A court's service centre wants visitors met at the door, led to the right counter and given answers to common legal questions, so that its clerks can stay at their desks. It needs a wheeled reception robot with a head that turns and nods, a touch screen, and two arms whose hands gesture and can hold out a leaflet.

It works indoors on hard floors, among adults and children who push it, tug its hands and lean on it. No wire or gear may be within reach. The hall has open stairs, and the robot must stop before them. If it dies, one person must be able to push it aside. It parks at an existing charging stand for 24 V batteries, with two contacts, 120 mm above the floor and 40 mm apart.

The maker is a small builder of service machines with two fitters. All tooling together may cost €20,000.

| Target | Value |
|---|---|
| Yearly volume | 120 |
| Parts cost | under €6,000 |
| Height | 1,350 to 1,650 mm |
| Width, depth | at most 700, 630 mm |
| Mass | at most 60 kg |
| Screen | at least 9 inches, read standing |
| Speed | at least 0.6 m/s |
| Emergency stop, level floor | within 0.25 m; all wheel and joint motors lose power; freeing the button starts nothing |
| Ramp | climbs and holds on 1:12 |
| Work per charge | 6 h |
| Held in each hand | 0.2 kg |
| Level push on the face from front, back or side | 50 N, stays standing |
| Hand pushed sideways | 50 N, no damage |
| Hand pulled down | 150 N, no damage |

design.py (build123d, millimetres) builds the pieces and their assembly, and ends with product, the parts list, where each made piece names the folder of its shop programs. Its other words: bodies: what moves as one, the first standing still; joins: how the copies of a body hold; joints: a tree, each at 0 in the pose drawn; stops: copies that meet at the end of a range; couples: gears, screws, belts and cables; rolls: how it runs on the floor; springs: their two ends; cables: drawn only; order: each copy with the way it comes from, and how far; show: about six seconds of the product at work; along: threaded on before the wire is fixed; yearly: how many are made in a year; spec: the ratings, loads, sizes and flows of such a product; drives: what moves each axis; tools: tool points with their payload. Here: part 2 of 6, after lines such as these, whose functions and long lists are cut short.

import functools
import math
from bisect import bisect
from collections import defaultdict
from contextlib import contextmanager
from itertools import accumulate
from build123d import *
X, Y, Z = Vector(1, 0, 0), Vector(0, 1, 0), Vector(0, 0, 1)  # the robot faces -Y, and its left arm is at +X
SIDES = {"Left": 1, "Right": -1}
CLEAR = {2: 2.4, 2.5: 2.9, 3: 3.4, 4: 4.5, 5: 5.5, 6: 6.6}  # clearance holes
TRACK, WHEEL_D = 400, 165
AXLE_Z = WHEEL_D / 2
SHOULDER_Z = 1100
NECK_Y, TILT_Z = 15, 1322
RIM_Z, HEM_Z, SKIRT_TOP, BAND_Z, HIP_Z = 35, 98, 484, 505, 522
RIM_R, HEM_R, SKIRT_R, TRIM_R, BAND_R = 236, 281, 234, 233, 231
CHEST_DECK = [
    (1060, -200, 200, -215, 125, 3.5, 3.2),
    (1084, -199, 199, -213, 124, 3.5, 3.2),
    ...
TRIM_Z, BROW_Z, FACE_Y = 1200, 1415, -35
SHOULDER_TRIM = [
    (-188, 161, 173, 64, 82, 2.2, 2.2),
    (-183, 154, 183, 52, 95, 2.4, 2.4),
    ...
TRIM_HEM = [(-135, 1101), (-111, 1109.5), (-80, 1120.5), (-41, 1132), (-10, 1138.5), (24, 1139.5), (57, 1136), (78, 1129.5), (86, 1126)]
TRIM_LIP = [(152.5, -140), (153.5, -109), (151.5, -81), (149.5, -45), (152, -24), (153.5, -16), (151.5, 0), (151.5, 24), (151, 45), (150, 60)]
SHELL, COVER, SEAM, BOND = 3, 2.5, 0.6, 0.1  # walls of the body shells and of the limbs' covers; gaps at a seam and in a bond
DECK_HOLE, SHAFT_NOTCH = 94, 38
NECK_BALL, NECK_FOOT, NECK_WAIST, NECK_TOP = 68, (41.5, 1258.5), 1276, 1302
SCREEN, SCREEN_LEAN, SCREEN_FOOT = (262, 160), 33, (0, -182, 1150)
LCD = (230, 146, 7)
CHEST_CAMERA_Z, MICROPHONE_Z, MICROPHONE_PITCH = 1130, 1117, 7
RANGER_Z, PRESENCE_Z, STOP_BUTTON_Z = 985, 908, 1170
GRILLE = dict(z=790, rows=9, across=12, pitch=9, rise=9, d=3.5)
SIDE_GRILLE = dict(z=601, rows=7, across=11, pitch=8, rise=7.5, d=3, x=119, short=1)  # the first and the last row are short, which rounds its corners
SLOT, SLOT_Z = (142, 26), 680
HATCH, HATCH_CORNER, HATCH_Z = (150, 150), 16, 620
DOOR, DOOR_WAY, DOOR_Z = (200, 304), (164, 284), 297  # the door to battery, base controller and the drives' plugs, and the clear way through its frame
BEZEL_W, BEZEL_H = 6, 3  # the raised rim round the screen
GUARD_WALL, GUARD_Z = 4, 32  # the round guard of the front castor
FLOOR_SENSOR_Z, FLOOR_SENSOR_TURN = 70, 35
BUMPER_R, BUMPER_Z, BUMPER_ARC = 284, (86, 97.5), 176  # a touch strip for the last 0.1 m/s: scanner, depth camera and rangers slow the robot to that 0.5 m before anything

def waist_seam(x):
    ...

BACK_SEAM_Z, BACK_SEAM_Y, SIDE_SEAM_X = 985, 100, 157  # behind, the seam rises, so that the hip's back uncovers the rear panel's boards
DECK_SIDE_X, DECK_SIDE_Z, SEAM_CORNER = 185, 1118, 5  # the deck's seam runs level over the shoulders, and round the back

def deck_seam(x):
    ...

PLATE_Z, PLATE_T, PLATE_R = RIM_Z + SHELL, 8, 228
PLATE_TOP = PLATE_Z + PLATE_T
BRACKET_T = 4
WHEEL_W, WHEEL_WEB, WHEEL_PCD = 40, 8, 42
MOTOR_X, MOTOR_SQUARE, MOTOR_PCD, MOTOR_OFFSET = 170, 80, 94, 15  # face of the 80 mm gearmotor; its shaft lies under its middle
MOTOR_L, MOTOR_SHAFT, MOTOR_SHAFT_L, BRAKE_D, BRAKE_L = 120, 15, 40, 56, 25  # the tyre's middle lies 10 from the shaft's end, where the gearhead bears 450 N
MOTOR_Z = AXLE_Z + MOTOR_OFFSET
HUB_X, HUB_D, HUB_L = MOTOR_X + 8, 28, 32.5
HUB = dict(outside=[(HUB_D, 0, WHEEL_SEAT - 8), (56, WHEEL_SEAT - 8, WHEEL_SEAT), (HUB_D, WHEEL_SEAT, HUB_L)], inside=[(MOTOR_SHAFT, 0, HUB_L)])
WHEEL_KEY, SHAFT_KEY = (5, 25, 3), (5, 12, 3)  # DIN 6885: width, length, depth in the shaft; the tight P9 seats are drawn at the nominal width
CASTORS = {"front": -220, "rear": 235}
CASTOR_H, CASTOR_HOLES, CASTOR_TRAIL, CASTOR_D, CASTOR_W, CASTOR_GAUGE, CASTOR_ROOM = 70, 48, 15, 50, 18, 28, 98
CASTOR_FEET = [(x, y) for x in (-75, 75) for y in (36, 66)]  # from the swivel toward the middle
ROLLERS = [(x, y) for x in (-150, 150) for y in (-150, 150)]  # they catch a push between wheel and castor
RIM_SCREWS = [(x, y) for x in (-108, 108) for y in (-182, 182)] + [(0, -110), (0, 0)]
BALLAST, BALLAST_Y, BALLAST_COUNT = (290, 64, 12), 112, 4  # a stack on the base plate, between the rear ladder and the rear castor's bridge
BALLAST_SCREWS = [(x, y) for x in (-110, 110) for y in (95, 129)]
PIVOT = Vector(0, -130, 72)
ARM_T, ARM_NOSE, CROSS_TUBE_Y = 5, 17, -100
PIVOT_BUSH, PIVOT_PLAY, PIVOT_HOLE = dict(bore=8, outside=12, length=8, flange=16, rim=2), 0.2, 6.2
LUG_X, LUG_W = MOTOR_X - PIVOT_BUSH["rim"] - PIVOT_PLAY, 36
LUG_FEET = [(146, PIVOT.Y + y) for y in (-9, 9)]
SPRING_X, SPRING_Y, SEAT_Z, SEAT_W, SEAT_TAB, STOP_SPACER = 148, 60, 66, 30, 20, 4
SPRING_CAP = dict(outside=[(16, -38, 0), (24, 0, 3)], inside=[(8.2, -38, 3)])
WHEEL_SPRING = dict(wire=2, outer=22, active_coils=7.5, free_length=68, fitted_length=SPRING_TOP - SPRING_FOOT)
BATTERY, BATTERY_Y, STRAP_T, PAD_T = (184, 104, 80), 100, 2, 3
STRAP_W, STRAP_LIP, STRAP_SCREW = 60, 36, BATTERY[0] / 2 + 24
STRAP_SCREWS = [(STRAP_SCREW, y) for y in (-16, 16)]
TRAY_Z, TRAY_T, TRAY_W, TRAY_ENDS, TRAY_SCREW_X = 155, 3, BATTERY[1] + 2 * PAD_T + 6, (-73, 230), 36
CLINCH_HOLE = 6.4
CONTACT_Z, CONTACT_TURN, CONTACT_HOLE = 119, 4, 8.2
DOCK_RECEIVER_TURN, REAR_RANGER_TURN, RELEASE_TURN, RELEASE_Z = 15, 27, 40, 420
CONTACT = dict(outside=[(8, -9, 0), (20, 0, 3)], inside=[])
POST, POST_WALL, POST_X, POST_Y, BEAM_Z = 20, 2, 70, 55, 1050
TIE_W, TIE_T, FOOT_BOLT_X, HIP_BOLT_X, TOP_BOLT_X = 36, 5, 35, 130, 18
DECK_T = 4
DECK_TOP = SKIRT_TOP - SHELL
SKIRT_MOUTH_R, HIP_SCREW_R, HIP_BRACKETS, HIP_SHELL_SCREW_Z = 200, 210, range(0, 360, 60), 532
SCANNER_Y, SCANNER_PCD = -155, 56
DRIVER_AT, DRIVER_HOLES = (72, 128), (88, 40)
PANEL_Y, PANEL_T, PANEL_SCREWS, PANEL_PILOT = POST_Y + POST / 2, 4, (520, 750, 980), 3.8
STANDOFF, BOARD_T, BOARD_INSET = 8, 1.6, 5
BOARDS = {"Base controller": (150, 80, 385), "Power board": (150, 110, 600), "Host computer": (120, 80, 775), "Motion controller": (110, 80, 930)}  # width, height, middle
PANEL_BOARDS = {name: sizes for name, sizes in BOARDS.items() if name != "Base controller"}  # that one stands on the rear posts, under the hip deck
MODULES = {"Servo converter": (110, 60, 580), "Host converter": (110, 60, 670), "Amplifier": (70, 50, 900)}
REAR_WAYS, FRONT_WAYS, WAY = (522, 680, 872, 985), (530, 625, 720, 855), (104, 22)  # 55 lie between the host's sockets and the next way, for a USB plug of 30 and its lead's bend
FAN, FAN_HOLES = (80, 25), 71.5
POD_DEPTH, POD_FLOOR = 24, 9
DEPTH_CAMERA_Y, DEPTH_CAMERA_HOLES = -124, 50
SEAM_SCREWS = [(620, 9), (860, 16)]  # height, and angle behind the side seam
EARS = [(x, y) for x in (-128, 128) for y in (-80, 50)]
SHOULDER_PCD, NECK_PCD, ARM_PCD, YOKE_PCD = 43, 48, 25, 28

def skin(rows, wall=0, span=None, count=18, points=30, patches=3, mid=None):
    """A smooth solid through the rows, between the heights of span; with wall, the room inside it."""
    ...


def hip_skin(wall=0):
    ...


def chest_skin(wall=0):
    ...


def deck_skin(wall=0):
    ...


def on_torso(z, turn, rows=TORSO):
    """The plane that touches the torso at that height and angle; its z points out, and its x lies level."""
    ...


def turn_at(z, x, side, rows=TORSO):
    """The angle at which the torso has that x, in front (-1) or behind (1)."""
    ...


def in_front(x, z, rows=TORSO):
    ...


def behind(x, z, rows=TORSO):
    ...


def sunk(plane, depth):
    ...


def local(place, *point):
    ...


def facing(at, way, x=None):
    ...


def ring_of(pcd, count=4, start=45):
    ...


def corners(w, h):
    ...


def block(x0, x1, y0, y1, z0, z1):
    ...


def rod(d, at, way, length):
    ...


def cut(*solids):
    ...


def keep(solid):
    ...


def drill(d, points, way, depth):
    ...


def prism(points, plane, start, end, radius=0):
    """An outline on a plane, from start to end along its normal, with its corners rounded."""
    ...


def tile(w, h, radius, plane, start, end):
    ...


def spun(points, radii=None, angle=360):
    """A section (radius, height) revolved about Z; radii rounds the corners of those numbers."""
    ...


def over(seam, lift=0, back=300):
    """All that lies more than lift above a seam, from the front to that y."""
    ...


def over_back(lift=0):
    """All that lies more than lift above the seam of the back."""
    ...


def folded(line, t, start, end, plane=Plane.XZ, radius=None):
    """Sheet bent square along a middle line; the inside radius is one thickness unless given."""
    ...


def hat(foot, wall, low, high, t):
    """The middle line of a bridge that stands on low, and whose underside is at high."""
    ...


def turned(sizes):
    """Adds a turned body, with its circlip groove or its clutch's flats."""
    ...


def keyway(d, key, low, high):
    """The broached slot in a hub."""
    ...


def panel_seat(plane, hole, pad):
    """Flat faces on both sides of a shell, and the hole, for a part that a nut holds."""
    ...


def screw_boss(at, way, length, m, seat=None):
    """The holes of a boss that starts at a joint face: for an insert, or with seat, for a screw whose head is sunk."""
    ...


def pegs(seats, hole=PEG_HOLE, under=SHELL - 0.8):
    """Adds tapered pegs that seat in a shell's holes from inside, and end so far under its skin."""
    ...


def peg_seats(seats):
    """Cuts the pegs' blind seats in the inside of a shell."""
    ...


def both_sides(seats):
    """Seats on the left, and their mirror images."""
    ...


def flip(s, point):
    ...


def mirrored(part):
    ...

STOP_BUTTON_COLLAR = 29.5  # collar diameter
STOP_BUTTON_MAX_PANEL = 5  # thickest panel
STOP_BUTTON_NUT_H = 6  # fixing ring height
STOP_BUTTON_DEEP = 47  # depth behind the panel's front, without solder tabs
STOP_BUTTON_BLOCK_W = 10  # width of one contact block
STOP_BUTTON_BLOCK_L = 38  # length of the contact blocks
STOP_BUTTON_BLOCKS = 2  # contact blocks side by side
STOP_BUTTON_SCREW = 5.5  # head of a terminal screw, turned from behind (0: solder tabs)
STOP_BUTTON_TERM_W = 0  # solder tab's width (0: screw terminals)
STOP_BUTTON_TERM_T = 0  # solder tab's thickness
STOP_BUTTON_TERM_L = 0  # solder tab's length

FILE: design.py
def make_stop_button_contacts():
    top = -STOP_BUTTON_MAX_PANEL - STOP_BUTTON_NUT_H - 2
    with BuildPart() as contacts:
        with Locations((0, 0, top - 3)):
            Box(STOP_BUTTON_COLLAR, STOP_BUTTON_COLLAR, 6)  # coupling on the body's end
        fillet(contacts.edges().filter_by(Axis.Z), 2)
        with Locations((0, 0, (top - 6 - STOP_BUTTON_DEEP) / 2)):
            with GridLocations(STOP_BUTTON_BLOCK_W, 0, STOP_BUTTON_BLOCKS, 1):
                Box(STOP_BUTTON_BLOCK_W - 0.3, STOP_BUTTON_BLOCK_L, STOP_BUTTON_DEEP + top - 6)
        if STOP_BUTTON_SCREW:
            with GridLocations(STOP_BUTTON_BLOCK_W, STOP_BUTTON_BLOCK_L, STOP_BUTTON_BLOCKS, 2):
                with Locations((0, 0, 8 - STOP_BUTTON_DEEP)):
                    Box(4.5, 12, 4.5, mode=Mode.SUBTRACT)  # the wire goes in at the block's end
            with GridLocations(STOP_BUTTON_BLOCK_W, STOP_BUTTON_BLOCK_L - 10, STOP_BUTTON_BLOCKS, 2):
                with Locations((0, 0, -STOP_BUTTON_DEEP)):
                    Cylinder(STOP_BUTTON_SCREW / 2 + 0.5, 6, mode=Mode.SUBTRACT)
                with Locations((0, 0, 2.2 - STOP_BUTTON_DEEP)):
                    Cylinder(STOP_BUTTON_SCREW / 2, 2.4)  # terminal screw, sunk
                with Locations((0, 0, 1 - STOP_BUTTON_DEEP)):
                    Box(STOP_BUTTON_SCREW, 1, 1.6, mode=Mode.SUBTRACT)
        else:
            with Locations((0, 0, -STOP_BUTTON_DEEP - STOP_BUTTON_TERM_L / 2)):
                with GridLocations(STOP_BUTTON_BLOCK_W, STOP_BUTTON_BLOCK_L - 1.6 * STOP_BUTTON_TERM_W, STOP_BUTTON_BLOCKS, 2):
                    Box(STOP_BUTTON_TERM_W, STOP_BUTTON_TERM_T, STOP_BUTTON_TERM_L)
    return contacts.part


# ---------------------------------------------------------------- bought shoulder motor
GEARMOTOR_D = 36  # gearbox diameter
GEARMOTOR_MOTOR = 35.8  # motor diameter
GEARMOTOR_GEAR = 39.5  # gearbox length, longer with each stage
GEARMOTOR_CAN = 57  # motor length behind it
GEARMOTOR_ENC = 14  # encoder's length behind the motor, without its plug; 0 without one
GEARMOTOR_SHAFT = 8  # shaft diameter
GEARMOTOR_FLAT = 7  # shaft thickness at the flat
GEARMOTOR_CUT = 15  # length of the flat
GEARMOTOR_E = 20  # shaft length from the front face
GEARMOTOR_BOSS = 22  # centring boss diameter
GEARMOTOR_BH = 2.5  # centring boss height
GEARMOTOR_PCD = 28  # bolt circle
GEARMOTOR_N = 4  # tapped holes
GEARMOTOR_MS = 3  # thread of the holes
GEARMOTOR_DEEP = 7  # depth of the holes


def make_gearmotor_gearbox():
    with BuildPart() as box:
        with Locations((0, 0, -GEARMOTOR_GEAR / 2)):
            Cylinder(GEARMOTOR_D / 2, GEARMOTOR_GEAR)
        chamfer(box.edges(), 0.4)
        with BuildSketch(Plane.XY.offset(-GEARMOTOR_DEEP - 1), Plane.XY.offset(2 - GEARMOTOR_GEAR)):
            Circle(GEARMOTOR_D / 2)
            Circle(GEARMOTOR_D / 2 - 0.4, mode=Mode.SUBTRACT)
        extrude(amount=0.5, mode=Mode.SUBTRACT)  # joints of front cover, ring gear and motor flange
        with Locations((0, 0, GEARMOTOR_BH / 2)):
            Cylinder(GEARMOTOR_BOSS / 2, GEARMOTOR_BH)
        with PolarLocations(GEARMOTOR_PCD / 2, GEARMOTOR_N, 45):
            Cylinder(GEARMOTOR_MS / 2, 2 * GEARMOTOR_DEEP, mode=Mode.SUBTRACT)
        Cylinder(GEARMOTOR_SHAFT / 2 + 0.1, 2 * GEARMOTOR_DEEP, mode=Mode.SUBTRACT)
    return box.part


def make_gearmotor_motor():
    end = -GEARMOTOR_GEAR - GEARMOTOR_CAN
    with BuildPart() as motor:
        with Locations((0, 0, end + GEARMOTOR_CAN / 2)):
            Cylinder(GEARMOTOR_MOTOR / 2, GEARMOTOR_CAN)
        fillet(motor.edges().group_by(Axis.Z)[0], GEARMOTOR_MOTOR * 0.03)
        with Locations((0, 0, end + GEARMOTOR_CAN * 0.45)):
            Cylinder(GEARMOTOR_MOTOR / 2 + 0.08, GEARMOTOR_CAN * 0.6)  # flux ring rolled round the can
        if GEARMOTOR_ENC:
            with Locations((0, 0, end - GEARMOTOR_ENC / 2)):
                Cylinder(GEARMOTOR_MOTOR * 0.45, GEARMOTOR_ENC)  # encoder under its cap
            with Locations((0, -GEARMOTOR_MOTOR * 0.2, end - GEARMOTOR_ENC - 2)):
                Box(15, 5, 5)  # six-way plug
            with Locations((0, -GEARMOTOR_MOTOR * 0.2, end - GEARMOTOR_ENC - 3)):
                Box(13, 3.6, 4, mode=Mode.SUBTRACT)
        else:
            with Locations((0, 0, end - 1)):
                Cylinder(GEARMOTOR_MOTOR * 0.16, 2)  # rear bearing
            with Locations((GEARMOTOR_MOTOR * 0.33, 0, end - 2.5), (-GEARMOTOR_MOTOR * 0.33, 0, end - 2.5)):
                Box(0.5, GEARMOTOR_MOTOR * 0.09, 7)  # terminals
    return motor.part


def make_gearmotor_shaft():
    with BuildPart() as shaft:
        with Locations((0, 0, (GEARMOTOR_E - GEARMOTOR_DEEP) / 2)):
            Cylinder(GEARMOTOR_SHAFT / 2, GEARMOTOR_E + GEARMOTOR_DEEP)
        chamfer(shaft.edges().group_by(Axis.Z)[-1], 0.4)
        with Locations((GEARMOTOR_FLAT, 0, GEARMOTOR_E - GEARMOTOR_CUT / 2)):
            Box(GEARMOTOR_SHAFT, GEARMOTOR_SHAFT, GEARMOTOR_CUT, mode=Mode.SUBTRACT)  # the flat
    return shaft.part


# ---------------------------------------------------------------- bought loudspeaker
SPEAKER_W = 66  # frame's width, both ways
SPEAKER_DEEP = 33  # depth behind the flange
SPEAKER_CUT = 61  # cut-out
SPEAKER_PITCH = 53  # between the screw holes, both ways
SPEAKER_HOLE = 3.6  # screw hole
SPEAKER_TRAY = 19  # basket depth
SPEAKER_MAG = 45  # magnet diameter
SPEAKER_MAG_T = 8  # magnet thickness
SPEAKER_MAG_ID = 22  # magnet's hole
SPEAKER_PLATE = 3  # thickness of each steel plate at the magnet


def make_speaker_frame():
    a, b = SPEAKER_CUT / 2 - 1.5, min(SPEAKER_MAG / 2 + 3, SPEAKER_CUT / 2 - 2)
    with BuildPart() as frame:
        with BuildSketch(Plane.XZ):  # 0.8 mm sheet, pressed to a bowl
            with BuildLine():
                Polyline((0, -SPEAKER_TRAY), (b, -SPEAKER_TRAY), (a + 0.9, 0), (a + 0.9, 0.8), (a, 0.8), (b - 0.9, -SPEAKER_TRAY + 0.8), (0, -SPEAKER_TRAY + 0.8), close=True)
            make_face()
        revolve(axis=Axis.Z)
        with PolarLocations((a + b) / 2, 4):
            with Locations((0, 0, -SPEAKER_TRAY * 0.48)):
                Box(12, SPEAKER_CUT * 0.42, SPEAKER_TRAY * 0.5, mode=Mode.SUBTRACT)  # windows behind the cone
        with BuildSketch():
            with BuildSketch(mode=Mode.PRIVATE) as rounds:
                Circle(SPEAKER_W / 2)
                with GridLocations(SPEAKER_PITCH, SPEAKER_PITCH, 2, 2):
                    Circle(SPEAKER_HOLE)
            make_hull(rounds.sketch.edges())
            Circle(a, mode=Mode.SUBTRACT)
            with GridLocations(SPEAKER_PITCH, SPEAKER_PITCH, 2, 2):
                Circle(SPEAKER_HOLE / 2, mode=Mode.SUBTRACT)
        extrude(amount=0.8)
        with Locations((0, 0, -SPEAKER_TRAY), (0, 0, -SPEAKER_TRAY - SPEAKER_PLATE - SPEAKER_MAG_T)):
            Cylinder(SPEAKER_MAG / 2 - 1, SPEAKER_PLATE, align=(Align.CENTER, Align.CENTER, Align.MAX))
        with Locations((0, 0, -SPEAKER_TRAY)):
            Cylinder(SPEAKER_MAG_ID / 2 - 2, SPEAKER_DEEP - SPEAKER_TRAY, align=(Align.CENTER, Align.CENTER, Align.MAX))  # the pole
    return frame.part


def make_speaker_magnet():
    with BuildPart() as magnet:
        with Locations((0, 0, -SPEAKER_TRAY - SPEAKER_PLATE)):
            Cylinder(SPEAKER_MAG / 2, SPEAKER_MAG_T, align=(Align.CENTER, Align.CENTER, Align.MAX))
            Cylinder(SPEAKER_MAG_ID / 2, SPEAKER_MAG_T, align=(Align.CENTER, Align.CENTER, Align.MAX), mode=Mode.SUBTRACT)
        chamfer(magnet.edges().filter_by(GeomType.CIRCLE), 0.5)
    return magnet.part


def make_speaker_cone():
    a, c, low, roll = SPEAKER_CUT / 2 - 1.5, SPEAKER_MAG_ID / 2 - 1.4, -SPEAKER_TRAY + 2.5, 0.08 * SPEAKER_W
    with BuildPart() as cone:
        with BuildSketch(Plane.XZ):  # edge, half-round roll, cone and dust cap: one curve drawn twice, 0.4 mm apart
            with BuildLine():
                for z in (0.8, 1.2):
                    Line((a + 1.5, z), (a - 0.5, z))
                    ThreePointArc((a - 0.5, z), (a - 0.5 - roll / 2, z + 0.35 * roll), (a - 0.5 - roll, z))
                    Line((a - 0.5 - roll, z), (c, low + z))
                    ThreePointArc((c, low + z), (c / 2, low + z + 0.26 * c), (0, low + z + 0.35 * c))
                Line((a + 1.5, 0.8), (a + 1.5, 1.2))
                Line((0, low + 0.35 * c + 0.8), (0, low + 0.35 * c + 1.2))
            make_face()
        revolve(axis=Axis.Z)
        with BuildSketch(Plane.XY.offset(0.8)):  # the card ring that holds the edge down
            Circle(SPEAKER_W / 2 - 0.5)
            Circle(a + 0.5, mode=Mode.SUBTRACT)
            with GridLocations(SPEAKER_PITCH, SPEAKER_PITCH, 2, 2):
                Circle(SPEAKER_HOLE, mode=Mode.SUBTRACT)
        extrude(amount=1.2)
    return cone.part


def make_speaker_terminals():
    inner = SPEAKER_MAG / 2 - 0.9
    long = min(SPEAKER_CUT / 2 - 0.8, SPEAKER_MAG / 2 + 8) - inner  # so that the tags pass the cut-out
    with BuildPart() as terminals:
        with Locations((0, -inner, -SPEAKER_TRAY)):
            Box(10, 2.8, 1, align=(Align.CENTER, Align.MAX, Align.MAX))  # fibre board under the bowl's floor
        with Locations((-3, -inner, -SPEAKER_TRAY - 1), (3, -inner, -SPEAKER_TRAY - 1)):
            Box(2.4, long, 0.5, align=(Align.CENTER, Align.MAX, Align.MAX))
    return terminals.part


# ---------------------------------------------------------------- chassis
FOOT_BOLTS = [(x, y) for x in (-FOOT_BOLT_X, FOOT_BOLT_X) for y in (-POST_Y, POST_Y)]
CASTOR_TOP = CASTOR_H + BRACKET_T
BATTERY_PLACE = Location((0, BATTERY_Y, TRAY_Z + TRAY_T), (0, 0, 90))
STRAP_PLACES = {"front": BATTERY_PLACE * Rot(0, 0, 180), "rear": BATTERY_PLACE}
STRAP_NUTS = [local(place, x, y, -TRAY_T) for place in STRAP_PLACES.values() for x, y in STRAP_SCREWS]
TRAY_SCREWS, TRAY_SINK = corners(2 * TRAY_SCREW_X, 2 * POST_Y), 9.4
BRIDGE_PLACES = {end: Location((0, y, 0), (0, 0, 180 * (y > 0))) for end, y in CASTORS.items()}


def make_base_plate():
    feet = [local(place, x, y, 0) for place in BRIDGE_PLACES.values() for x, y in CASTOR_FEET] + [(s * x, y) for s in (-1, 1) for x, y in LUG_FEET]
    with BuildPart() as plate:
        with BuildSketch():
            Circle(PLATE_R)
            with Locations((MOTOR_X + 45, 0), (-MOTOR_X - 45, 0)):
                RectangleRounded(100, WHEEL_D + 5, 8, mode=Mode.SUBTRACT)
            with Locations(*((s * (MOTOR_X - MOTOR_L / 2 + 8), MOTOR_SQUARE / 4) for s in (-1, 1))):  # the motors' rear edges dip into these
                RectangleRounded(MOTOR_L, MOTOR_SQUARE / 2, 8, mode=Mode.SUBTRACT)
            with Locations(*((0, y + math.copysign(20, y)) for y in CASTORS.values())):
                SlotCenterToCenter(40, CASTOR_ROOM + 2, rotation=90, mode=Mode.SUBTRACT)
        extrude(amount=PLATE_T)
        for d, points in ((4, RIM_SCREWS), (5, feet), (CLEAR[5], FOOT_BOLTS), (6, ROLLERS + BALLAST_SCREWS + [(s * SPRING_X, SPRING_Y) for s in (-1, 1)])):
            with Locations(*points):
                Hole(d / 2)
    return plate.part


def make_ballast_plate():  # without this weight a push on the face has no margin
    with BuildPart() as plate:
        with BuildSketch():
            RectangleRounded(BALLAST[0], BALLAST[1], 5)
            with Locations(*((x, y - BALLAST_Y) for x, y in BALLAST_SCREWS)):
                Circle(CLEAR[6] / 2, mode=Mode.SUBTRACT)
        extrude(amount=BALLAST[2])
    return plate.part


def make_motor_bracket():  # a trailing arm of the carrier, drawn about its middle plane
    nose, low, top, half, tail = PIVOT.Y - ARM_NOSE, PIVOT.Z - ARM_NOSE, MOTOR_Z + 44, MOTOR_SQUARE / 2 + 4, SPRING_Y + SEAT_W / 2 + 4
    with BuildPart() as arm:
        with BuildSketch(Plane.YZ) as flat:
            Polygon((nose, low), (half, low), (tail, low + 5), (tail, PIVOT.Z + ARM_NOSE), (half, top), (-half, top), (nose, PIVOT.Z + ARM_NOSE), align=None)
            fillet(flat.vertices(), 8)
            with Locations(*((y, MOTOR_Z + z) for y, z in ring_of(MOTOR_PCD))):
                Circle(CLEAR[5] / 2, mode=Mode.SUBTRACT)
            with Locations((0, AXLE_Z)):
                Circle(34.5 / 2, mode=Mode.SUBTRACT)
            with Locations((PIVOT.Y, PIVOT.Z)):
                Circle(PIVOT_BUSH["outside"] / 2, mode=Mode.SUBTRACT)
            with Locations((CROSS_TUBE_Y, PIVOT.Z)):
                RectangleRounded(POST + 0.4, POST + 0.4, 2.5, mode=Mode.SUBTRACT)
            with Locations((SPRING_Y, SEAT_Z + BRACKET_T / 2)):
                Rectangle(SEAT_TAB + 0.4, BRACKET_T + 0.4, mode=Mode.SUBTRACT)
        extrude(amount=ARM_T / 2, both=True)
    return arm.part


def make_cross_tube():
    with BuildPart() as piece:
        with BuildSketch():
            RectangleRounded(POST, POST, 3)
            RectangleRounded(POST - 2 * POST_WALL, POST - 2 * POST_WALL, 1, mode=Mode.SUBTRACT)
        extrude(amount=MOTOR_X + ARM_T, both=True)
    return piece.part


def make_spring_seat():  # its tab is welded in the arm
    reach = MOTOR_X - SPRING_X
    with BuildPart() as seat:
        with BuildSketch():
            Circle(SEAT_W / 2)
            Rectangle(reach, SEAT_W, align=(Align.MIN, Align.CENTER))
            Rectangle(reach + ARM_T, SEAT_TAB, align=(Align.MIN, Align.CENTER))
        extrude(amount=BRACKET_T)
        Hole(6)
    return seat.part


def make_pivot_lug():
    wall, floor, top = LUG_X - BRACKET_T / 2, PLATE_TOP + BRACKET_T / 2, PIVOT.Z + 12
    with BuildPart() as lug:
        add(folded([(LUG_FEET[0][0] - 12, floor), (wall, floor), (wall, top)], BRACKET_T, -LUG_W / 2, LUG_W / 2))
        keep(tile(LUG_W, 2 * top, 8, Plane.YZ, 100, 200))
        drill(CLEAR[5], [(x, y - PIVOT.Y, PLATE_TOP) for x, y in LUG_FEET], Z, BRACKET_T)
        drill(PIVOT_HOLE, [(LUG_X, 0, PIVOT.Z)], -X, BRACKET_T)
    return lug.part


def make_spring_cap():  # it guides the spring, and its end is the bump stop
    with BuildPart() as cap:
        turned(SPRING_CAP)
    return cap.part


def make_wheel_spring():
    with BuildPart() as spring:
        with BuildSketch():
            Circle(WHEEL_SPRING["outer"] / 2)
            Circle(WHEEL_SPRING["outer"] / 2 - WHEEL_SPRING["wire"], mode=Mode.SUBTRACT)
        extrude(amount=WHEEL_SPRING["fitted_length"])
    return spring.part


def make_wheel_hub():
    with BuildPart() as hub:
        turned(HUB)
        cut(keyway(MOTOR_SHAFT, WHEEL_KEY, 0, HUB_L))
        with Locations(*ring_of(WHEEL_PCD)):
            Hole(3)
    return hub.part


def make_castor_bridge():  # about its castor's swivel
    half = [(86, 78), (86, 24), (48, 24), (48, -8), (30, -32)]
    with BuildPart() as bridge:
        add(folded(hat(86, 58, PLATE_TOP, CASTOR_H, BRACKET_T), BRACKET_T, -80, 40))
        keep(prism(half + [(-x, y) for x, y in half[::-1]], Plane.XY, 0, 100, 4))
        drill(CLEAR[5], [(x, y, PLATE_TOP) for x, y in CASTOR_FEET], Z, BRACKET_T)
        drill(CLEAR[6], [(x, y, CASTOR_H) for x, y in corners(CASTOR_HOLES, CASTOR_HOLES)], Z, BRACKET_T)
    return bridge.part


def make_battery_strap():  # one hooks over each end of the pack
    wall, foot, lip = BATTERY[0] / 2 + 1.5, STRAP_SCREW + 12, BATTERY[0] / 2 - STRAP_LIP
    floor, top = STRAP_T / 2, BATTERY[2] + PAD_T + STRAP_T / 2
    with BuildPart() as strap:
        add(folded([(lip, top), (wall, top), (wall, floor), (foot, floor)], STRAP_T, -STRAP_W / 2, STRAP_W / 2))
        keep(tile(foot - lip, STRAP_W, 5, Plane(((foot + lip) / 2, 0, 0)), 0, 200))
        drill(CLEAR[5], [(x, y, 0) for x, y in STRAP_SCREWS], Z, STRAP_T)
    return strap.part


def tray_channel():
    (front, rear), half, floor = TRAY_ENDS, (TRAY_W - TRAY_T) / 2, TRAY_Z + TRAY_T / 2
    with BuildPart() as channel:
        add(folded([(-half, TRAY_Z + 20), (-half, floor), (half, floor), (half, TRAY_Z + 20)], TRAY_T, -rear, -front))
        keep(tile(rear - front, 40, 5, Plane((0, (front + rear) / 2, TRAY_Z), Y, X), -TRAY_W, TRAY_W))
    return channel.part


def make_battery_tray():  # screwed to both ladders; it reaches to the door, and the pack slides in along it
    top, r = TRAY_Z + TRAY_T, CLEAR[4] / 2
    with BuildPart() as tray:
        add(tray_channel())
        drill(CLINCH_HOLE, STRAP_NUTS, Z, TRAY_T)
        cut(*(spun([(0, TRAY_Z), (r, TRAY_Z), (r, top + r - TRAY_SINK / 2), (TRAY_SINK / 2, top), (0, top)]).moved(Pos(x, y)) for x, y in TRAY_SCREWS))
    return tray.part


def foam_pad(length, width):
    with BuildPart() as pad:
        with BuildSketch():
            RectangleRounded(length, width, 4)
        extrude(amount=PAD_T + 1)
    return pad.part


def make_battery_pad():  # the strap squeezes it by a quarter
    return foam_pad(STRAP_LIP - 8, STRAP_W - 4)


def make_tray_pad():  # on each wall of the tray; the pack squeezes it by a quarter
    return foam_pad(140, 12)


# ---------------------------------------------------------------- frame: two welded ladders
def board_holes(w, h, z=0):
    return [(x, y + z) for x, y in corners(w - 2 * BOARD_INSET, h - 2 * BOARD_INSET)]


POST_HOLES = [*PANEL_SCREWS, *(z for _, z in board_holes(*BOARDS["Power board"])[:2])]  # the studs of the power board's pillars end in the last two
POST_THREADS = [z for _, z in board_holes(*BOARDS["Base controller"])[:2]]


def make_post():
    with BuildPart() as post:
        with BuildSketch(Plane.XY.offset(PLATE_TOP)):
            RectangleRounded(POST, POST, 3)
            RectangleRounded(POST - 2 * POST_WALL, POST - 2 * POST_WALL, 1, mode=Mode.SUBTRACT)
        extrude(amount=BEAM_Z - PLATE_TOP)
        drill(PANEL_PILOT, [(0, 0, z) for z in POST_HOLES], Y, POST)
        drill(3, [(0, 0, z) for z in POST_THREADS], Y, POST)
    return post.part


def tie(length, d, x):
    with BuildPart() as strip:
        with BuildSketch():
            RectangleRounded(length, TIE_W, 6)
            with Locations((-POST_X, 0), (POST_X, 0)):
                RectangleRounded(POST + 0.4, POST + 0.4, 2.5, mode=Mode.SUBTRACT)
        extrude(amount=TIE_T)
        with Locations((-x, 0), (x, 0)):
            Hole(d / 2)
    return strip.part


def make_foot_tie():  # cut back to the posts' inner faces, so that the drives pass between the ladders
    with BuildPart() as strip:
        add(tie(180, 5, FOOT_BOLT_X))
        cut(block(-100, 100, -TIE_W, 3 - POST / 2, 0, TIE_T))
    return strip.part


def make_battery_tie():
    return tie(180, 4, TRAY_SCREW_X)


def make_hip_tie():
    return tie(300, 5, HIP_BOLT_X)


def make_top_tie():
    return tie(180, 5, TOP_BOLT_X)


HIP_SCREWS = ring_of(2 * HIP_SCREW_R, len(HIP_BRACKETS), 0)
DRIVER_SCREWS = [(s * DRIVER_AT[0] + x, DRIVER_AT[1] + y) for s in (1, -1) for x, y in corners(*DRIVER_HOLES)]


def make_hip_deck():
    with BuildPart() as deck:
        with BuildSketch():
            Circle(227)
            RectangleRounded(200, 200, 15, mode=Mode.SUBTRACT)
        extrude(amount=DECK_T)
        for d, points in ((4, HIP_SCREWS), (3, DRIVER_SCREWS), (CLEAR[5], corners(2 * HIP_BOLT_X, 2 * POST_Y)), (CLEAR[3], [(x, y + SCANNER_Y) for x, y in ring_of(SCANNER_PCD)])):
            with Locations(*points):
                Hole(d / 2)
    return deck.part


def panel(parts, ways, fan=False):
    """An upright panel, drawn flat with y as its height."""
    with BuildPart() as sheet:
        with BuildSketch():
            with Locations((0, 752)):
                RectangleRounded(164, 504, 6)
            with Locations(*((0, z) for z in ways)):
                SlotOverall(*WAY, mode=Mode.SUBTRACT)
            with Locations(*((s * POST_X, z) for s in (-1, 1) for z in PANEL_SCREWS)):
                Circle(CLEAR[5] / 2, mode=Mode.SUBTRACT)
            with Locations(*(p for part in parts.values() for p in board_holes(*part))):
                Circle(1.5, mode=Mode.SUBTRACT)
            if fan:
                with Locations((0, GRILLE["z"])):
                    Circle(38, mode=Mode.SUBTRACT)
                    with GridLocations(FAN_HOLES, FAN_HOLES, 2, 2):
                        Circle(2, mode=Mode.SUBTRACT)
        extrude(amount=PANEL_T)
    return sheet.part


def make_rear_panel():
    return panel(PANEL_BOARDS, REAR_WAYS)


def make_front_panel():
    return panel(MODULES, FRONT_WAYS, fan=True)


def bare_board(name):
    w, h, _ = BOARDS[name]
    with BuildPart() as board:
        with BuildSketch():
            Rectangle(w, h)
            with Locations(*board_holes(w, h)):
                Circle(1.6, mode=Mode.SUBTRACT)
        extrude(amount=BOARD_T)
    return board.part


def make_power_board():
    return bare_board("Power board")


def make_base_controller():
    return bare_board("Base controller")


def make_motion_controller():
    return bare_board("Motion controller")

# ---------------------------------------------------------------- skirt and hip
SKIRT_LEAN = math.atan2(HEM_R - SKIRT_R, SKIRT_TOP - HEM_Z)
RIM_TOP, RIM_KNEE = HEM_Z + 6, (HEM_R - 6, HEM_Z - 8)


def skirt_radius(z, wall=0):
    return HEM_R - (z - HEM_Z) * math.tan(SKIRT_LEAN) - wall / math.cos(SKIRT_LEAN)


def skirt_body(wall=0, hem=HEM_Z):
    top = SKIRT_TOP - wall
    return spun([(0, hem), (skirt_radius(hem, wall), hem), (skirt_radius(top, wall), top), (0, top)], {2: max(6 - wall, 1)})


def on_skirt(z, turn=0):
    """The plane that touches the skirt at that height, and that angle from its back."""
    return Plane(Rot(0, 0, turn) * facing((0, skirt_radius(z), z), (0, math.cos(SKIRT_LEAN), math.sin(SKIRT_LEAN)), X))


def on_rim(z, turn):
    """Likewise on the under-rim's slope, which looks outward and down."""
    slope = Vector(0, RIM_KNEE[0] - RIM_R, RIM_KNEE[1] - RIM_Z)
    return Plane(Rot(0, 0, turn) * facing(Vector(0, RIM_R, RIM_Z) + slope * ((z - RIM_Z) / slope.Z), slope.cross(X), X))


def rim_body(wall=0, top=RIM_TOP):
    knee, high = RIM_KNEE[0] - wall, RIM_KNEE[1]
    return spun([(0, RIM_Z + wall), (RIM_R - wall / 2, RIM_Z + wall), (knee, high + wall / 3), (knee + (top - high) / 20, top), (0, top)], {1: 8 - wall, 2: 12 - wall})


RIM_WELLS = [(s * TRACK / 2, 0, WHEEL_W + 8, WHEEL_D - 5, 12) for s in (-1, 1)]  # x, y, width, length, corner
REAR_WELL = (0, CASTORS["rear"] - 9, CASTOR_ROOM + 2, 84, 16)  # it ends under the bumper
RIM_HOLES = [(0, CASTORS["front"], CASTOR_ROOM), *((x, y, 34) for x, y in ROLLERS), *((x, y, 14) for x, y in FOOT_BOLTS)]
FLOOR_SEATS = {f"{side.lower()} {end}": on_rim(FLOOR_SENSOR_Z, -s * turn) for side, s in SIDES.items() for end, turn in (("front", 180 - FLOOR_SENSOR_TURN), ("rear", FLOOR_SENSOR_TURN))}
BUMPERS = {"front": 180, "rear": 0}
BUMPER_LEADS = {end: Plane(Rot(0, 0, turn + 22) * facing((0, RIM_KNEE[0] + 0.2, BUMPER_Z[1] - 3.5), Y, X)) for end, turn in BUMPERS.items()}
RIM_PIERCINGS = [*((12.3, seat) for seat in FLOOR_SEATS.values()), *((4, seat) for seat in BUMPER_LEADS.values())]
REAR_SEATS = {(side.lower(), name): on_skirt(CONTACT_Z, -s * turn) for side, s in SIDES.items() for name, turn in (("dock receiver", DOCK_RECEIVER_TURN), ("rear ranger", REAR_RANGER_TURN))}
CONTACT_SEATS = {s: on_skirt(CONTACT_Z, -s * CONTACT_TURN) for s in SIDES.values()}
RELEASE_SEAT = on_skirt(RELEASE_Z, RELEASE_TURN)
DOOR_PLANE = Plane((0, 0, DOOR_Z), -X, Y)
DOOR_SEATS = [on_skirt(z, s * math.degrees(math.asin((DOOR[0] + DOOR_WAY[0] + 6) / 4 / skirt_radius(z)))) for s in (-1, 1) for z in (DOOR_Z + k * (DOOR[1] / 2 - 22) for k in (-1, 0, 1))]
DOOR_PEGS = [on_skirt(DOOR_Z + DOOR[1] / 2 + 6, turn) for turn in (-13, 13)]
SKIRT_HOLES = [*((CONTACT_HOLE, seat) for seat in CONTACT_SEATS.values()), *((16.5, seat) for seat in (*REAR_SEATS.values(), RELEASE_SEAT))]


def pierce(holes):
    cut(*(rod(d, sunk(seat, SHELL + 2), seat.z_dir, SHELL + 4) for d, seat in holes))


def make_under_rim():
    with BuildPart() as rim:
        add(rim_body())
        cut(rim_body(SHELL))
        cut(*(tile(w, h, r, Plane((x, y, RIM_Z)), -1, HEM_Z - RIM_Z) for x, y, w, h, r in (*RIM_WELLS, REAR_WELL)))
        cut(*(rod(d, (x, y, RIM_Z), Z, HEM_Z - RIM_Z) for x, y, d in RIM_HOLES))
        drill(CLEAR[4], [(x, y, RIM_Z) for x, y in RIM_SCREWS], Z, SHELL)
        pierce(RIM_PIERCINGS)
    return rim.part


def make_castor_guard():  # its spigot is bonded in the under-rim
    foot, bore, height = Vector(0, CASTORS["front"], GUARD_Z), CASTOR_ROOM - GUARD_WALL, BUMPER_Z[0] - GUARD_Z - 2
    with BuildPart() as guard:
        add(rod(bore + 2 * GUARD_WALL, foot, Z, height))
        fillet(guard.edges().sort_by(Axis.Z)[0], 2)
        cut(rim_body(-BOND))
        add(rod(CASTOR_ROOM - 4 * BOND, foot + Z * 2, Z, height - 2).cut(rim_body(SHELL - 0.5)))
        drill(bore, [foot], Z, height)
    return guard.part


def make_skirt():
    with BuildPart() as skirt:
        add(skirt_body())
        cut(skirt_body(SHELL))
        drill(2 * SKIRT_MOUTH_R, [(0, 0, DECK_TOP)], Z, SHELL)
        drill(CLEAR[4], [(x, y, DECK_TOP) for x, y in HIP_SCREWS], Z, SHELL)
        cut(tile(*DOOR, HATCH_CORNER, DOOR_PLANE, 200, 300))
        pierce(SKIRT_HOLES)
        peg_seats(DOOR_PEGS)
    return skirt.part


def make_door_frame():
    with BuildPart() as frame:
        add(tile(DOOR[0] + 22, DOOR[1] + 22, 24, DOOR_PLANE, 200, 300))
        cut(tile(*DOOR_WAY, 10, DOOR_PLANE, 200, 300))
        keep(skirt_body(SHELL + BOND))
        cut(skirt_body(2 * SHELL + 1))
        add([rod(11, sunk(seat, 4.5), -seat.z_dir, 6) for seat in DOOR_SEATS])
        cut(*(rod(4, seat.origin, -seat.z_dir, 12) for seat in DOOR_SEATS))
        pegs(DOOR_PEGS)
    return frame.part


def make_battery_door():
    with BuildPart() as door:
        add(tile(DOOR[0] - 2 * SEAM, DOOR[1] - 2 * SEAM, HATCH_CORNER - SEAM, DOOR_PLANE, 200, 300))
        keep(skirt_body())
        cut(skirt_body(SHELL))
        for seat in DOOR_SEATS:
            cut(rod(CLEAR[3], sunk(seat, 5), seat.z_dir, 7), rod(7, sunk(seat, 0.8), seat.z_dir, 3))
    return door.part


CONTACT_SEAT = 12


def make_contact_block():
    with BuildPart() as body:
        add(tile(64, 22, 8, on_skirt(CONTACT_Z), -CONTACT_SEAT - 2, 0))
        keep(skirt_body(SHELL))
        for seat in CONTACT_SEATS.values():
            cut(rod(8.3, seat.origin, -seat.z_dir, 9.5), rod(CLEAR[4], seat.origin, -seat.z_dir, 20), rod(12, sunk(seat, CONTACT_SEAT), -seat.z_dir, 5))
    return body.part


def make_charging_contact():
    with BuildPart() as contact:
        turned(CONTACT)
        cut(rod(4, (0, 0, -9), Z, 6), rod(3.3, (0, 0, -9), Z, 9))
    return contact.part


def hoop(radius, height):
    """A strip bent hot into a ring, with its joint at the back. It stands upright where the cone leans 7 degrees"""
    with BuildPart() as ring:
        with BuildSketch():
            Circle(radius)
            Circle(radius - SHELL, mode=Mode.SUBTRACT)
        extrude(amount=height)
        cut(block(-0.25, 0.25, 0, radius + 1, 0, height))
    return ring.part


def make_trim_ring():
    return hoop(TRIM_R, BAND_Z - SKIRT_TOP - SEAM)


def make_hip_band():  # the laser scanner looks through it
    return hoop(BAND_R, HIP_Z - BAND_Z - BOND)


def radial(seat):
    """A seat on the torso, turned round to +X."""
    at, out = seat.origin, seat.z_dir
    return Plane((math.hypot(at.X, at.Y), 0, at.Z), Y, (math.hypot(out.X, out.Y), 0, out.Z))


BRACKET_SEAT = radial(on_torso(HIP_SHELL_SCREW_Z, math.radians(HIP_BRACKETS[1])))


def make_hip_bracket():  # carries both rings and centres the hip shell
    trim, band = TRIM_R - SHELL - BOND, BAND_R - SHELL - BOND
    section = [(203, SKIRT_TOP), (trim - 8, SKIRT_TOP), (trim, SKIRT_TOP + 1), (trim, BAND_Z), (band, BAND_Z), (band, HIP_Z - 2), (band - 0.6, HIP_Z), (band - 4.8, HIP_Z + 17), (215, HIP_Z + 17), (215, SKIRT_TOP + 5), (203, SKIRT_TOP + 5)]
    with BuildPart() as bracket:
        add(spun(section, angle=6).rotate(Axis.Z, -3))
        drill(CLEAR[4], [(HIP_SCREW_R, 0, SKIRT_TOP)], Z, 5)
        drill(5, [BRACKET_SEAT.origin], -BRACKET_SEAT.z_dir, 20)
    return bracket.part


def make_front_hip_bracket():  # only a pillar crosses the scanner's plane, and hides 3 degrees of it
    low, high = BAND_Z + 3, HIP_Z - 3
    with BuildPart() as bracket:
        add(make_hip_bracket())
        cut(block(200, 240, -20, 20, low, high))
        add(rod(6, (BAND_R - SHELL - 4, 0, low), Z, high - low))
    return bracket.part


def grille(z, rows, across, pitch, rise, d, x=0, short=0):
    """The seats of the holes of a grille, in staggered rows."""
    middle, seats = turn_at(z, x, -1), []
    for i in range(rows):
        height, count = z + rise * (i - (rows - 1) / 2), across - (i + short) % 2
        step = 0.01 * pitch / (on_torso(height, middle + 0.005).origin - on_torso(height, middle - 0.005).origin).length
        seats += [(d, on_torso(height, middle + step * (k - (count - 1) / 2))) for k in range(count)]
    return seats


def grille_holes():
    return grille(**GRILLE) + grille(**SIDE_GRILLE) + grille(**SIDE_GRILLE | {"x": -SIDE_GRILLE["x"]})


STRAP_PEGS = [on_torso(z, math.radians(-turn)) for z, turn in ((570, 2), (830, 3))]


def hip_half(side):
    """Adds the front (-1) or back (1) half of the shell between hip band and chest."""
    add(hip_skin())
    keep(block(-250, 250, *sorted((side * BOND, side * 250)), HIP_Z, BACK_SEAM_Z + 10))
    cut(over(waist_seam) if side < 0 else over_back(), hip_skin(SHELL))


def make_hip_front():
    with BuildPart() as shell:
        hip_half(-1)
        with BuildSketch(Plane.XZ.offset(100)):
            with Locations((0, SLOT_Z)):
                SlotOverall(*SLOT)
        extrude(amount=100, mode=Mode.SUBTRACT)
        pierce(grille_holes())
        peg_seats(both_sides(STRAP_PEGS))
    return shell.part


HATCH_PLANE = Plane((0, 0, HATCH_Z), -X, Y)
HIP_SHELL_SEATS = [Plane(Rot(0, 0, a) * BRACKET_SEAT.location) for a in HIP_BRACKETS[1:3]]
HATCH_SEATS = [behind(x, HATCH_Z + z) for x, z in corners(HATCH[0] - 22, HATCH[1] - 22)]
STRAP_SEATS = {s: [on_torso(z, math.radians(90 - s * (90 - turn))) for z, turn in SEAM_SCREWS] for s in SIDES.values()}
HIP_BACK_SEATS = HIP_SHELL_SEATS + STRAP_SEATS[1] + STRAP_SEATS[-1]
HATCH_PEGS = [behind(x, HATCH_Z + HATCH[1] / 2 + 5.5) for x in (-50, 50)]
HIP_BACK_HOLES = [(CLEAR[4], seat) for seat in HIP_BACK_SEATS]
SOCKET_SEAT, SWITCH_SEAT, RESET_SEAT = (behind(x, HATCH_Z - 26) for x in (36, 0, -36))


def make_hip_back():
    with BuildPart() as shell:
        hip_half(1)
        cut(tile(*HATCH, HATCH_CORNER, HATCH_PLANE, 60, 260))
        pierce(HIP_BACK_HOLES)
        peg_seats(HATCH_PEGS)
    return shell.part


@functools.cache
def make_left_seam_strap():  # bonded in the hip's front; the back is screwed to it
    with BuildPart() as strap:
        add(block(100, 250, -14, 40, 548, 884))
        keep(hip_skin(SHELL + BOND))
        cut(hip_skin(2 * SHELL + 1))
        add([rod(12, sunk(seat, 5.5), -seat.z_dir, 5) for seat in STRAP_SEATS[1]])
        cut(*(rod(5, seat.origin, -seat.z_dir, 12) for seat in STRAP_SEATS[1]))
        pegs(STRAP_PEGS)
    return strap.part


def make_right_seam_strap():
    return mirrored(make_left_seam_strap())


def make_hatch_frame():
    with BuildPart() as frame:
        add(tile(HATCH[0] + 20, HATCH[1] + 20, 24, HATCH_PLANE, 60, 260))
        cut(tile(HATCH[0] - 16, HATCH[1] - 40, 24, HATCH_PLANE, 60, 260))
        keep(hip_skin(SHELL + BOND))
        cut(hip_skin(2 * SHELL))
        add([rod(11, sunk(seat, 4.5), -seat.z_dir, 6) for seat in HATCH_SEATS])
        cut(*(rod(4, seat.origin, -seat.z_dir, 12) for seat in HATCH_SEATS))
        pegs(HATCH_PEGS)
    return frame.part


def make_hatch():
    with BuildPart() as hatch:
        add(tile(HATCH[0] - 2 * SEAM, HATCH[1] - 2 * SEAM, HATCH_CORNER - SEAM, HATCH_PLANE, 60, 260))
        keep(hip_skin())
        cut(hip_skin(SHELL))
        cut(*(tile(84, 4, 1.5, HATCH_PLANE.shift_origin((0, 0, z)), 60, 260) for z in range(HATCH_Z + 2, HATCH_Z + 48, 9)))  # the cooling air leaves here
        panel_seat(SWITCH_SEAT, 19.3, 25)
        panel_seat(SOCKET_SEAT, 12.3, 18)
        panel_seat(RESET_SEAT, 16.3, 22)
        for seat in HATCH_SEATS:
            cut(rod(CLEAR[3], sunk(seat, 5), seat.z_dir, 7), rod(7, sunk(seat, 0.8), seat.z_dir, 3))
    return hatch.part


SLOT_PANE = (SLOT[0] + 14, SLOT[1] + 14, 2)


def make_slot_window():  # the depth camera looks through it
    with BuildPart() as pane:
        add(block(-SLOT_PANE[0] / 2, SLOT_PANE[0] / 2, -200, -100, SLOT_Z - SLOT_PANE[1] / 2, SLOT_Z + SLOT_PANE[1] / 2))
        keep(hip_skin(SHELL + BOND))
        cut(hip_skin(SHELL + BOND + SLOT_PANE[2]))
    return pane.part


CRADLE_ARM_T = 5
CRADLE_PEGS = [seat for _, seat in grille(**GRILLE)[:GRILLE["across"]:GRILLE["across"] - 1]]

# Two floor sensors look through the ends of the slot and meet the floor 950 ahead of the axle, in the wheels' tracks
FAR_SENSOR, FAR_SENSOR_DIP, FAR_SENSOR_TURN = (60, -136, 696), 40, 10
FAR_SEATS = {side.lower(): Plane(Location(flip(s, FAR_SENSOR), (0, 0, s * FAR_SENSOR_TURN)) * Rot(90 + FAR_SENSOR_DIP, 0, 0)) for side, s in SIDES.items()}


def make_camera_cradle():  # two arms reach up to the lower corner holes of the centre grille, which aim it
    arm = [(83, SLOT_Z + 10), (96, SLOT_Z + 10), (96, SLOT_Z + 24), (55, 759), (44, 759), (44, 749), (83, SLOT_Z + 24)]
    with BuildPart() as cradle:
        add([prism([(s * x, z) for x, z in arm], Plane.XZ, 90, 200) for s in (-1, 1)])
        cut(hip_skin(SHELL + CRADLE_ARM_T))
        for seat in FAR_SEATS.values():
            wing = rod(18, seat.origin, -seat.z_dir, SHELL).fuse(prism([(-9, 0), (-9, -26), (9, -26), (9, 0)], seat, -SHELL, 0))
            add(wing.cut(rod(12.3, seat.origin, -seat.z_dir, SHELL), block(-51, 51, -200, -100, 600, 800), block(-100, 100, DEPTH_CAMERA_Y + 2, -100, 600, 800)))
        add(block(-98, 98, -200, DEPTH_CAMERA_Y + 5, SLOT_Z - 14, SLOT_Z + 14).cut(tile(SLOT_PANE[0] + 6, 100, 5, Plane((0, DEPTH_CAMERA_Y - 50, SLOT_Z)), -20, 20)))
        keep(hip_skin(SHELL + BOND))
        drill(CLEAR[3], [(s * DEPTH_CAMERA_HOLES / 2, DEPTH_CAMERA_Y, SLOT_Z) for s in (-1, 1)], Y, 5)
        drill(12, [(0, DEPTH_CAMERA_Y, SLOT_Z)], Y, 5)
        pegs(CRADLE_PEGS, GRILLE["d"], 1.2)
    return cradle.part


def speaker_seat(s):
    return in_front(s * SIDE_GRILLE["x"], SIDE_GRILLE["z"]).offset(POD_FLOOR - POD_DEPTH)


def speaker_flange(s):
    """The speaker is screwed to the back of its pod."""
    return speaker_seat(s).offset(-POD_FLOOR - 0.8)


def make_left_speaker_pod():
    seat, holes = speaker_seat(1), grille(**SIDE_GRILLE)
    pilots = [holes[k][1] for k in (0, SIDE_GRILLE["across"] - 2)]  # the grille's lower corner holes
    with BuildPart() as pod:
        add(tile(98, 76, 10, seat, -POD_FLOOR, POD_DEPTH))
        cut(tile(90, 68, 6, seat, 0, POD_DEPTH))
        add([rod(7, pilot.origin, -seat.z_dir, 14) for pilot in pilots])
        keep(hip_skin(SHELL + BOND))
        pegs(pilots, SIDE_GRILLE["d"], 1.2)
        drill(SPEAKER_CUT, [seat.origin], -seat.z_dir, POD_FLOOR)
        drill(SPEAKER_W, [sunk(seat, POD_FLOOR)], seat.z_dir, 1.2)  # for the speaker's card ring
        drill(2.3, [seat.from_local_coords(p) for p in corners(SPEAKER_PITCH, SPEAKER_PITCH)], -seat.z_dir, POD_FLOOR)
    return pod.part


def make_right_speaker_pod():
    return mirrored(make_left_speaker_pod())


# ---------------------------------------------------------------- chest
DECK_SEATS = [behind(x, DECK_SIDE_Z - 12) for x in (-175, -90, 90, 175)]
RANGER_SEAT, PRESENCE_SEAT, STOP_SEAT = in_front(0, RANGER_Z), in_front(0, PRESENCE_Z), behind(0, STOP_BUTTON_Z, CHEST_DECK)
TAB_PEGS = [on_torso(z, math.radians(2)) for z in (924, 941)]
BRACKET_PEGS = [on_torso(BEAM_Z - z, math.radians(turn)) for z, turn in ((30, 2), (12, 20))]
LUG_PEGS = [behind(x, DECK_SIDE_Z + 15, CHEST_DECK) for x in (90, 135)]
CHEST_HOLES = [(16.5, RANGER_SEAT), (22.5, PRESENCE_SEAT), *((CLEAR[4], seat) for seat in DECK_SEATS)]
SCREEN_PLANE = Plane(SCREEN_FOOT, X, Z.rotate(Axis.X, SCREEN_LEAN))
SCREEN_PLANE = SCREEN_PLANE.shift_origin(SCREEN_PLANE.from_local_coords((0, SCREEN[1] / 2)))
SCREEN_OPENING, SCREEN_OPENING_Y = (LCD[0] + 8, 127, 4), SCREEN_PLANE.origin.Y + 0.8  # seen from above
LENS_SEAT = in_front(0, CHEST_CAMERA_Z, CHEST_DECK)
MICROPHONES = [in_front(k * MICROPHONE_PITCH, MICROPHONE_Z + 0.45 * k * k, CHEST_DECK) for k in range(-3, 4)]
DECK_HOLES = [(8, LENS_SEAT), (22.5, STOP_SEAT), *((1.6, seat) for seat in MICROPHONES)]
CAMERA_DEPTH, CHEST_CAMERA_SCREWS = 14, [(-30, -10), (30, -10)]


def make_chest_shell():
    r = SHAFT_NOTCH / 2
    with BuildPart() as shell:
        add(chest_skin())
        keep(over(waist_seam, SEAM, back=0).fuse(over_back(SEAM)))
        cut(over(deck_seam, back=0), chest_skin(SHELL))
        cut(block(-250, 250, -250, 250, DECK_SIDE_Z, 1200))
        cut(rod(SHAFT_NOTCH, (-250, 0, SHOULDER_Z), X, 500).fuse(block(-250, 250, -r, r, SHOULDER_Z, 1200)))
        pierce(CHEST_HOLES)
        peg_seats(both_sides(TAB_PEGS + BRACKET_PEGS))
    return shell.part


@functools.cache
def make_left_waist_tab():  # bonded in the chest shell; it reaches behind both hip shells and centres them
    with BuildPart() as tab:
        add([block(100, 250, -24, 18, low, high) & chest_skin(SHELL + gap) for low, high, gap in ((892, 918, 0.4), (918, 948, BOND))])
        cut(chest_skin(2 * SHELL))
        pegs(TAB_PEGS)
    return tab.part


def make_right_waist_tab():
    return mirrored(make_left_waist_tab())


@functools.cache
def make_left_chest_bracket():  # bonded in the chest shell; the shoulder beam is screwed to its ears
    ears = [(x, y) for x, y in EARS if x > 0]
    with BuildPart() as bracket:
        add(block(100, 220, ears[0][1] - 6, ears[1][1] + 6, BEAM_Z - 40, BEAM_Z))
        cut(chest_skin(2 * SHELL))
        add([prism([(x - 9, BEAM_Z), (200, BEAM_Z), (200, BEAM_Z - 40), (x - 9, BEAM_Z - 11)], Plane.XZ, -y - 6, 6 - y) for x, y in ears])
        keep(chest_skin(SHELL + BOND))
        for x, y in ears:
            screw_boss(Vector(x, y, BEAM_Z), -Z, 0, 4)
        pegs(BRACKET_PEGS)
    return bracket.part


def make_right_chest_bracket():
    return mirrored(make_left_chest_bracket())


@functools.cache
def deck_body(wall=0):
    """The chest deck's shape, with the flat on which the screen lies."""
    return deck_skin(wall).cut(tile(500, 400, 0, SCREEN_PLANE, -wall, 60)).solid()


def make_chest_deck():
    level = DECK_SIDE_Z + SEAM
    with BuildPart() as deck:
        with BuildSketch(Plane.XZ) as front:
            with BuildLine():
                dip = Spline([(x, deck_seam(x) + SEAM) for x in range(-DECK_SIDE_X, DECK_SIDE_X + 1, 10)])
                Polyline(dip @ 1, (250, level), (250, 1300), (-250, 1300), (-250, level), dip @ 0)
            make_face()
            fillet(front.vertices().filter_by_position(Axis.X, -200, 200), SEAM_CORNER)
        extrude(amount=300, dir=-Y)
        add(block(-250, 250, 0, 300, level, 1300))
        keep(deck_body())
        cut(deck_body(SHELL))
        cut(tile(*SCREEN_OPENING, Plane((0, SCREEN_OPENING_Y, 0)), 1140, 1270), rod(DECK_HOLE, (0, NECK_Y, 1230), Z, 40))
        pierce(DECK_HOLES)
        peg_seats(both_sides(LUG_PEGS))
    return deck.part


def make_screen_bezel():
    with BuildPart() as bezel:
        add(tile(SCREEN[0] + 2 * BEZEL_W, SCREEN[1] + 2 * BEZEL_W, 4 + BEZEL_W, SCREEN_PLANE, -4, BEZEL_H))
        fillet(bezel.faces().sort_by(Axis((0, 0, 0), SCREEN_PLANE.z_dir))[-1].edges(), BEZEL_H - 1)
        cut(tile(SCREEN[0] + SEAM, SCREEN[1] + SEAM, 4, SCREEN_PLANE, -4, BEZEL_H))
        cut(deck_body(-3 * BOND))
    return bezel.part


def make_neck_collar():
    top, floor, r = CHEST_DECK[-1][0] + 0.5, NECK_FOOT[1] - 1.5, DECK_HOLE / 2 - BOND
    with BuildPart() as collar:
        add(spun([(23, floor), (23, floor - COVER), (r - COVER, floor - COVER), (r - COVER, 1241), (r, 1241), (r, top), (r - 3, top), (r - 3, floor)], {5: 1.5}))
    return collar.part


@functools.cache
def make_left_deck_lug():  # bonded in the deck, and screwed to the chest shell
    with BuildPart() as lug:
        add(block(78, 195, 52, 130, DECK_SIDE_Z - 24, DECK_SIDE_Z + 26))
        keep(deck_body(SHELL + BOND))
        keep(chest_skin(SHELL + 0.4))
        cut(deck_skin(2 * SHELL + 2))
        add([rod(12, sunk(seat, 5.5), -seat.z_dir, 5.5) for seat in DECK_SEATS[2:]])
        cut(*(rod(5, seat.origin, -seat.z_dir, 12) for seat in DECK_SEATS[2:]))
        pegs(LUG_PEGS)
    return lug.part


def make_right_deck_lug():
    return mirrored(make_left_deck_lug())


def make_camera_seat():  # bonded in the deck; its tongue centres the deck in the chest shell
    with BuildPart() as seat:
        add(tile(74, 26, 3, LENS_SEAT.shift_origin(LENS_SEAT.from_local_coords((0, -7))), -CAMERA_DEPTH, 0))
        add(prism([(-216, 1118), (-202, 1118), (-205, 1090), (-201, 1072), (-216, 1072)], Plane.YZ, -15, 15))
        keep(deck_body(SHELL + BOND))
        keep(chest_skin(SHELL + 0.4).fuse(block(-50, 50, -230, -150, 1100, 1150)))
        drill(8, [LENS_SEAT.origin], -LENS_SEAT.z_dir, 20)
        drill(3, [m.origin + LENS_SEAT.z_dir - m.z_dir * SHELL for m in MICROPHONES], -LENS_SEAT.z_dir, 20)
        drill(2.3, [LENS_SEAT.from_local_coords((x, y, -CAMERA_DEPTH)) for x, y in CHEST_CAMERA_SCREWS], LENS_SEAT.z_dir, 8.3)
    return seat.part


@functools.cache
def make_left_shoulder_trim():
    lengthwise = facing((0, 0, TRIM_Z), Y, X)
    with BuildPart() as trim:
        add(skin(SHOULDER_TRIM, count=26).moved(lengthwise))
        cut(deck_body(-2 * BOND))
        cut(chest_skin(-2 * BOND) & block(100, 250, -250, 0, 1080, DECK_SIDE_Z + SEAM / 2))
        cut(skin(SHOULDER_TRIM, COVER, (-166, 80), count=22).moved(lengthwise))
        for edge, plane, scrap in ((TRIM_HEM, Plane.YZ.offset(100), -Y * 50), (TRIM_LIP, Plane.XY.offset(1160), -X * 50)):
            with BuildSketch(plane):
                with BuildLine():
                    land = Spline(edge)
                    Polyline(land @ 0, land @ 0 + scrap, land @ 1 + scrap, land @ 1)
                make_face()
            extrude(amount=120, dir=plane.z_dir, mode=Mode.SUBTRACT)
    return trim.part


def make_right_shoulder_trim():
    return mirrored(make_left_shoulder_trim())


# ---------------------------------------------------------------- shoulder and neck drives, all
ENCODER_SCREWS = ring_of(SHOULDER_PCD, 12, 15)[::11]
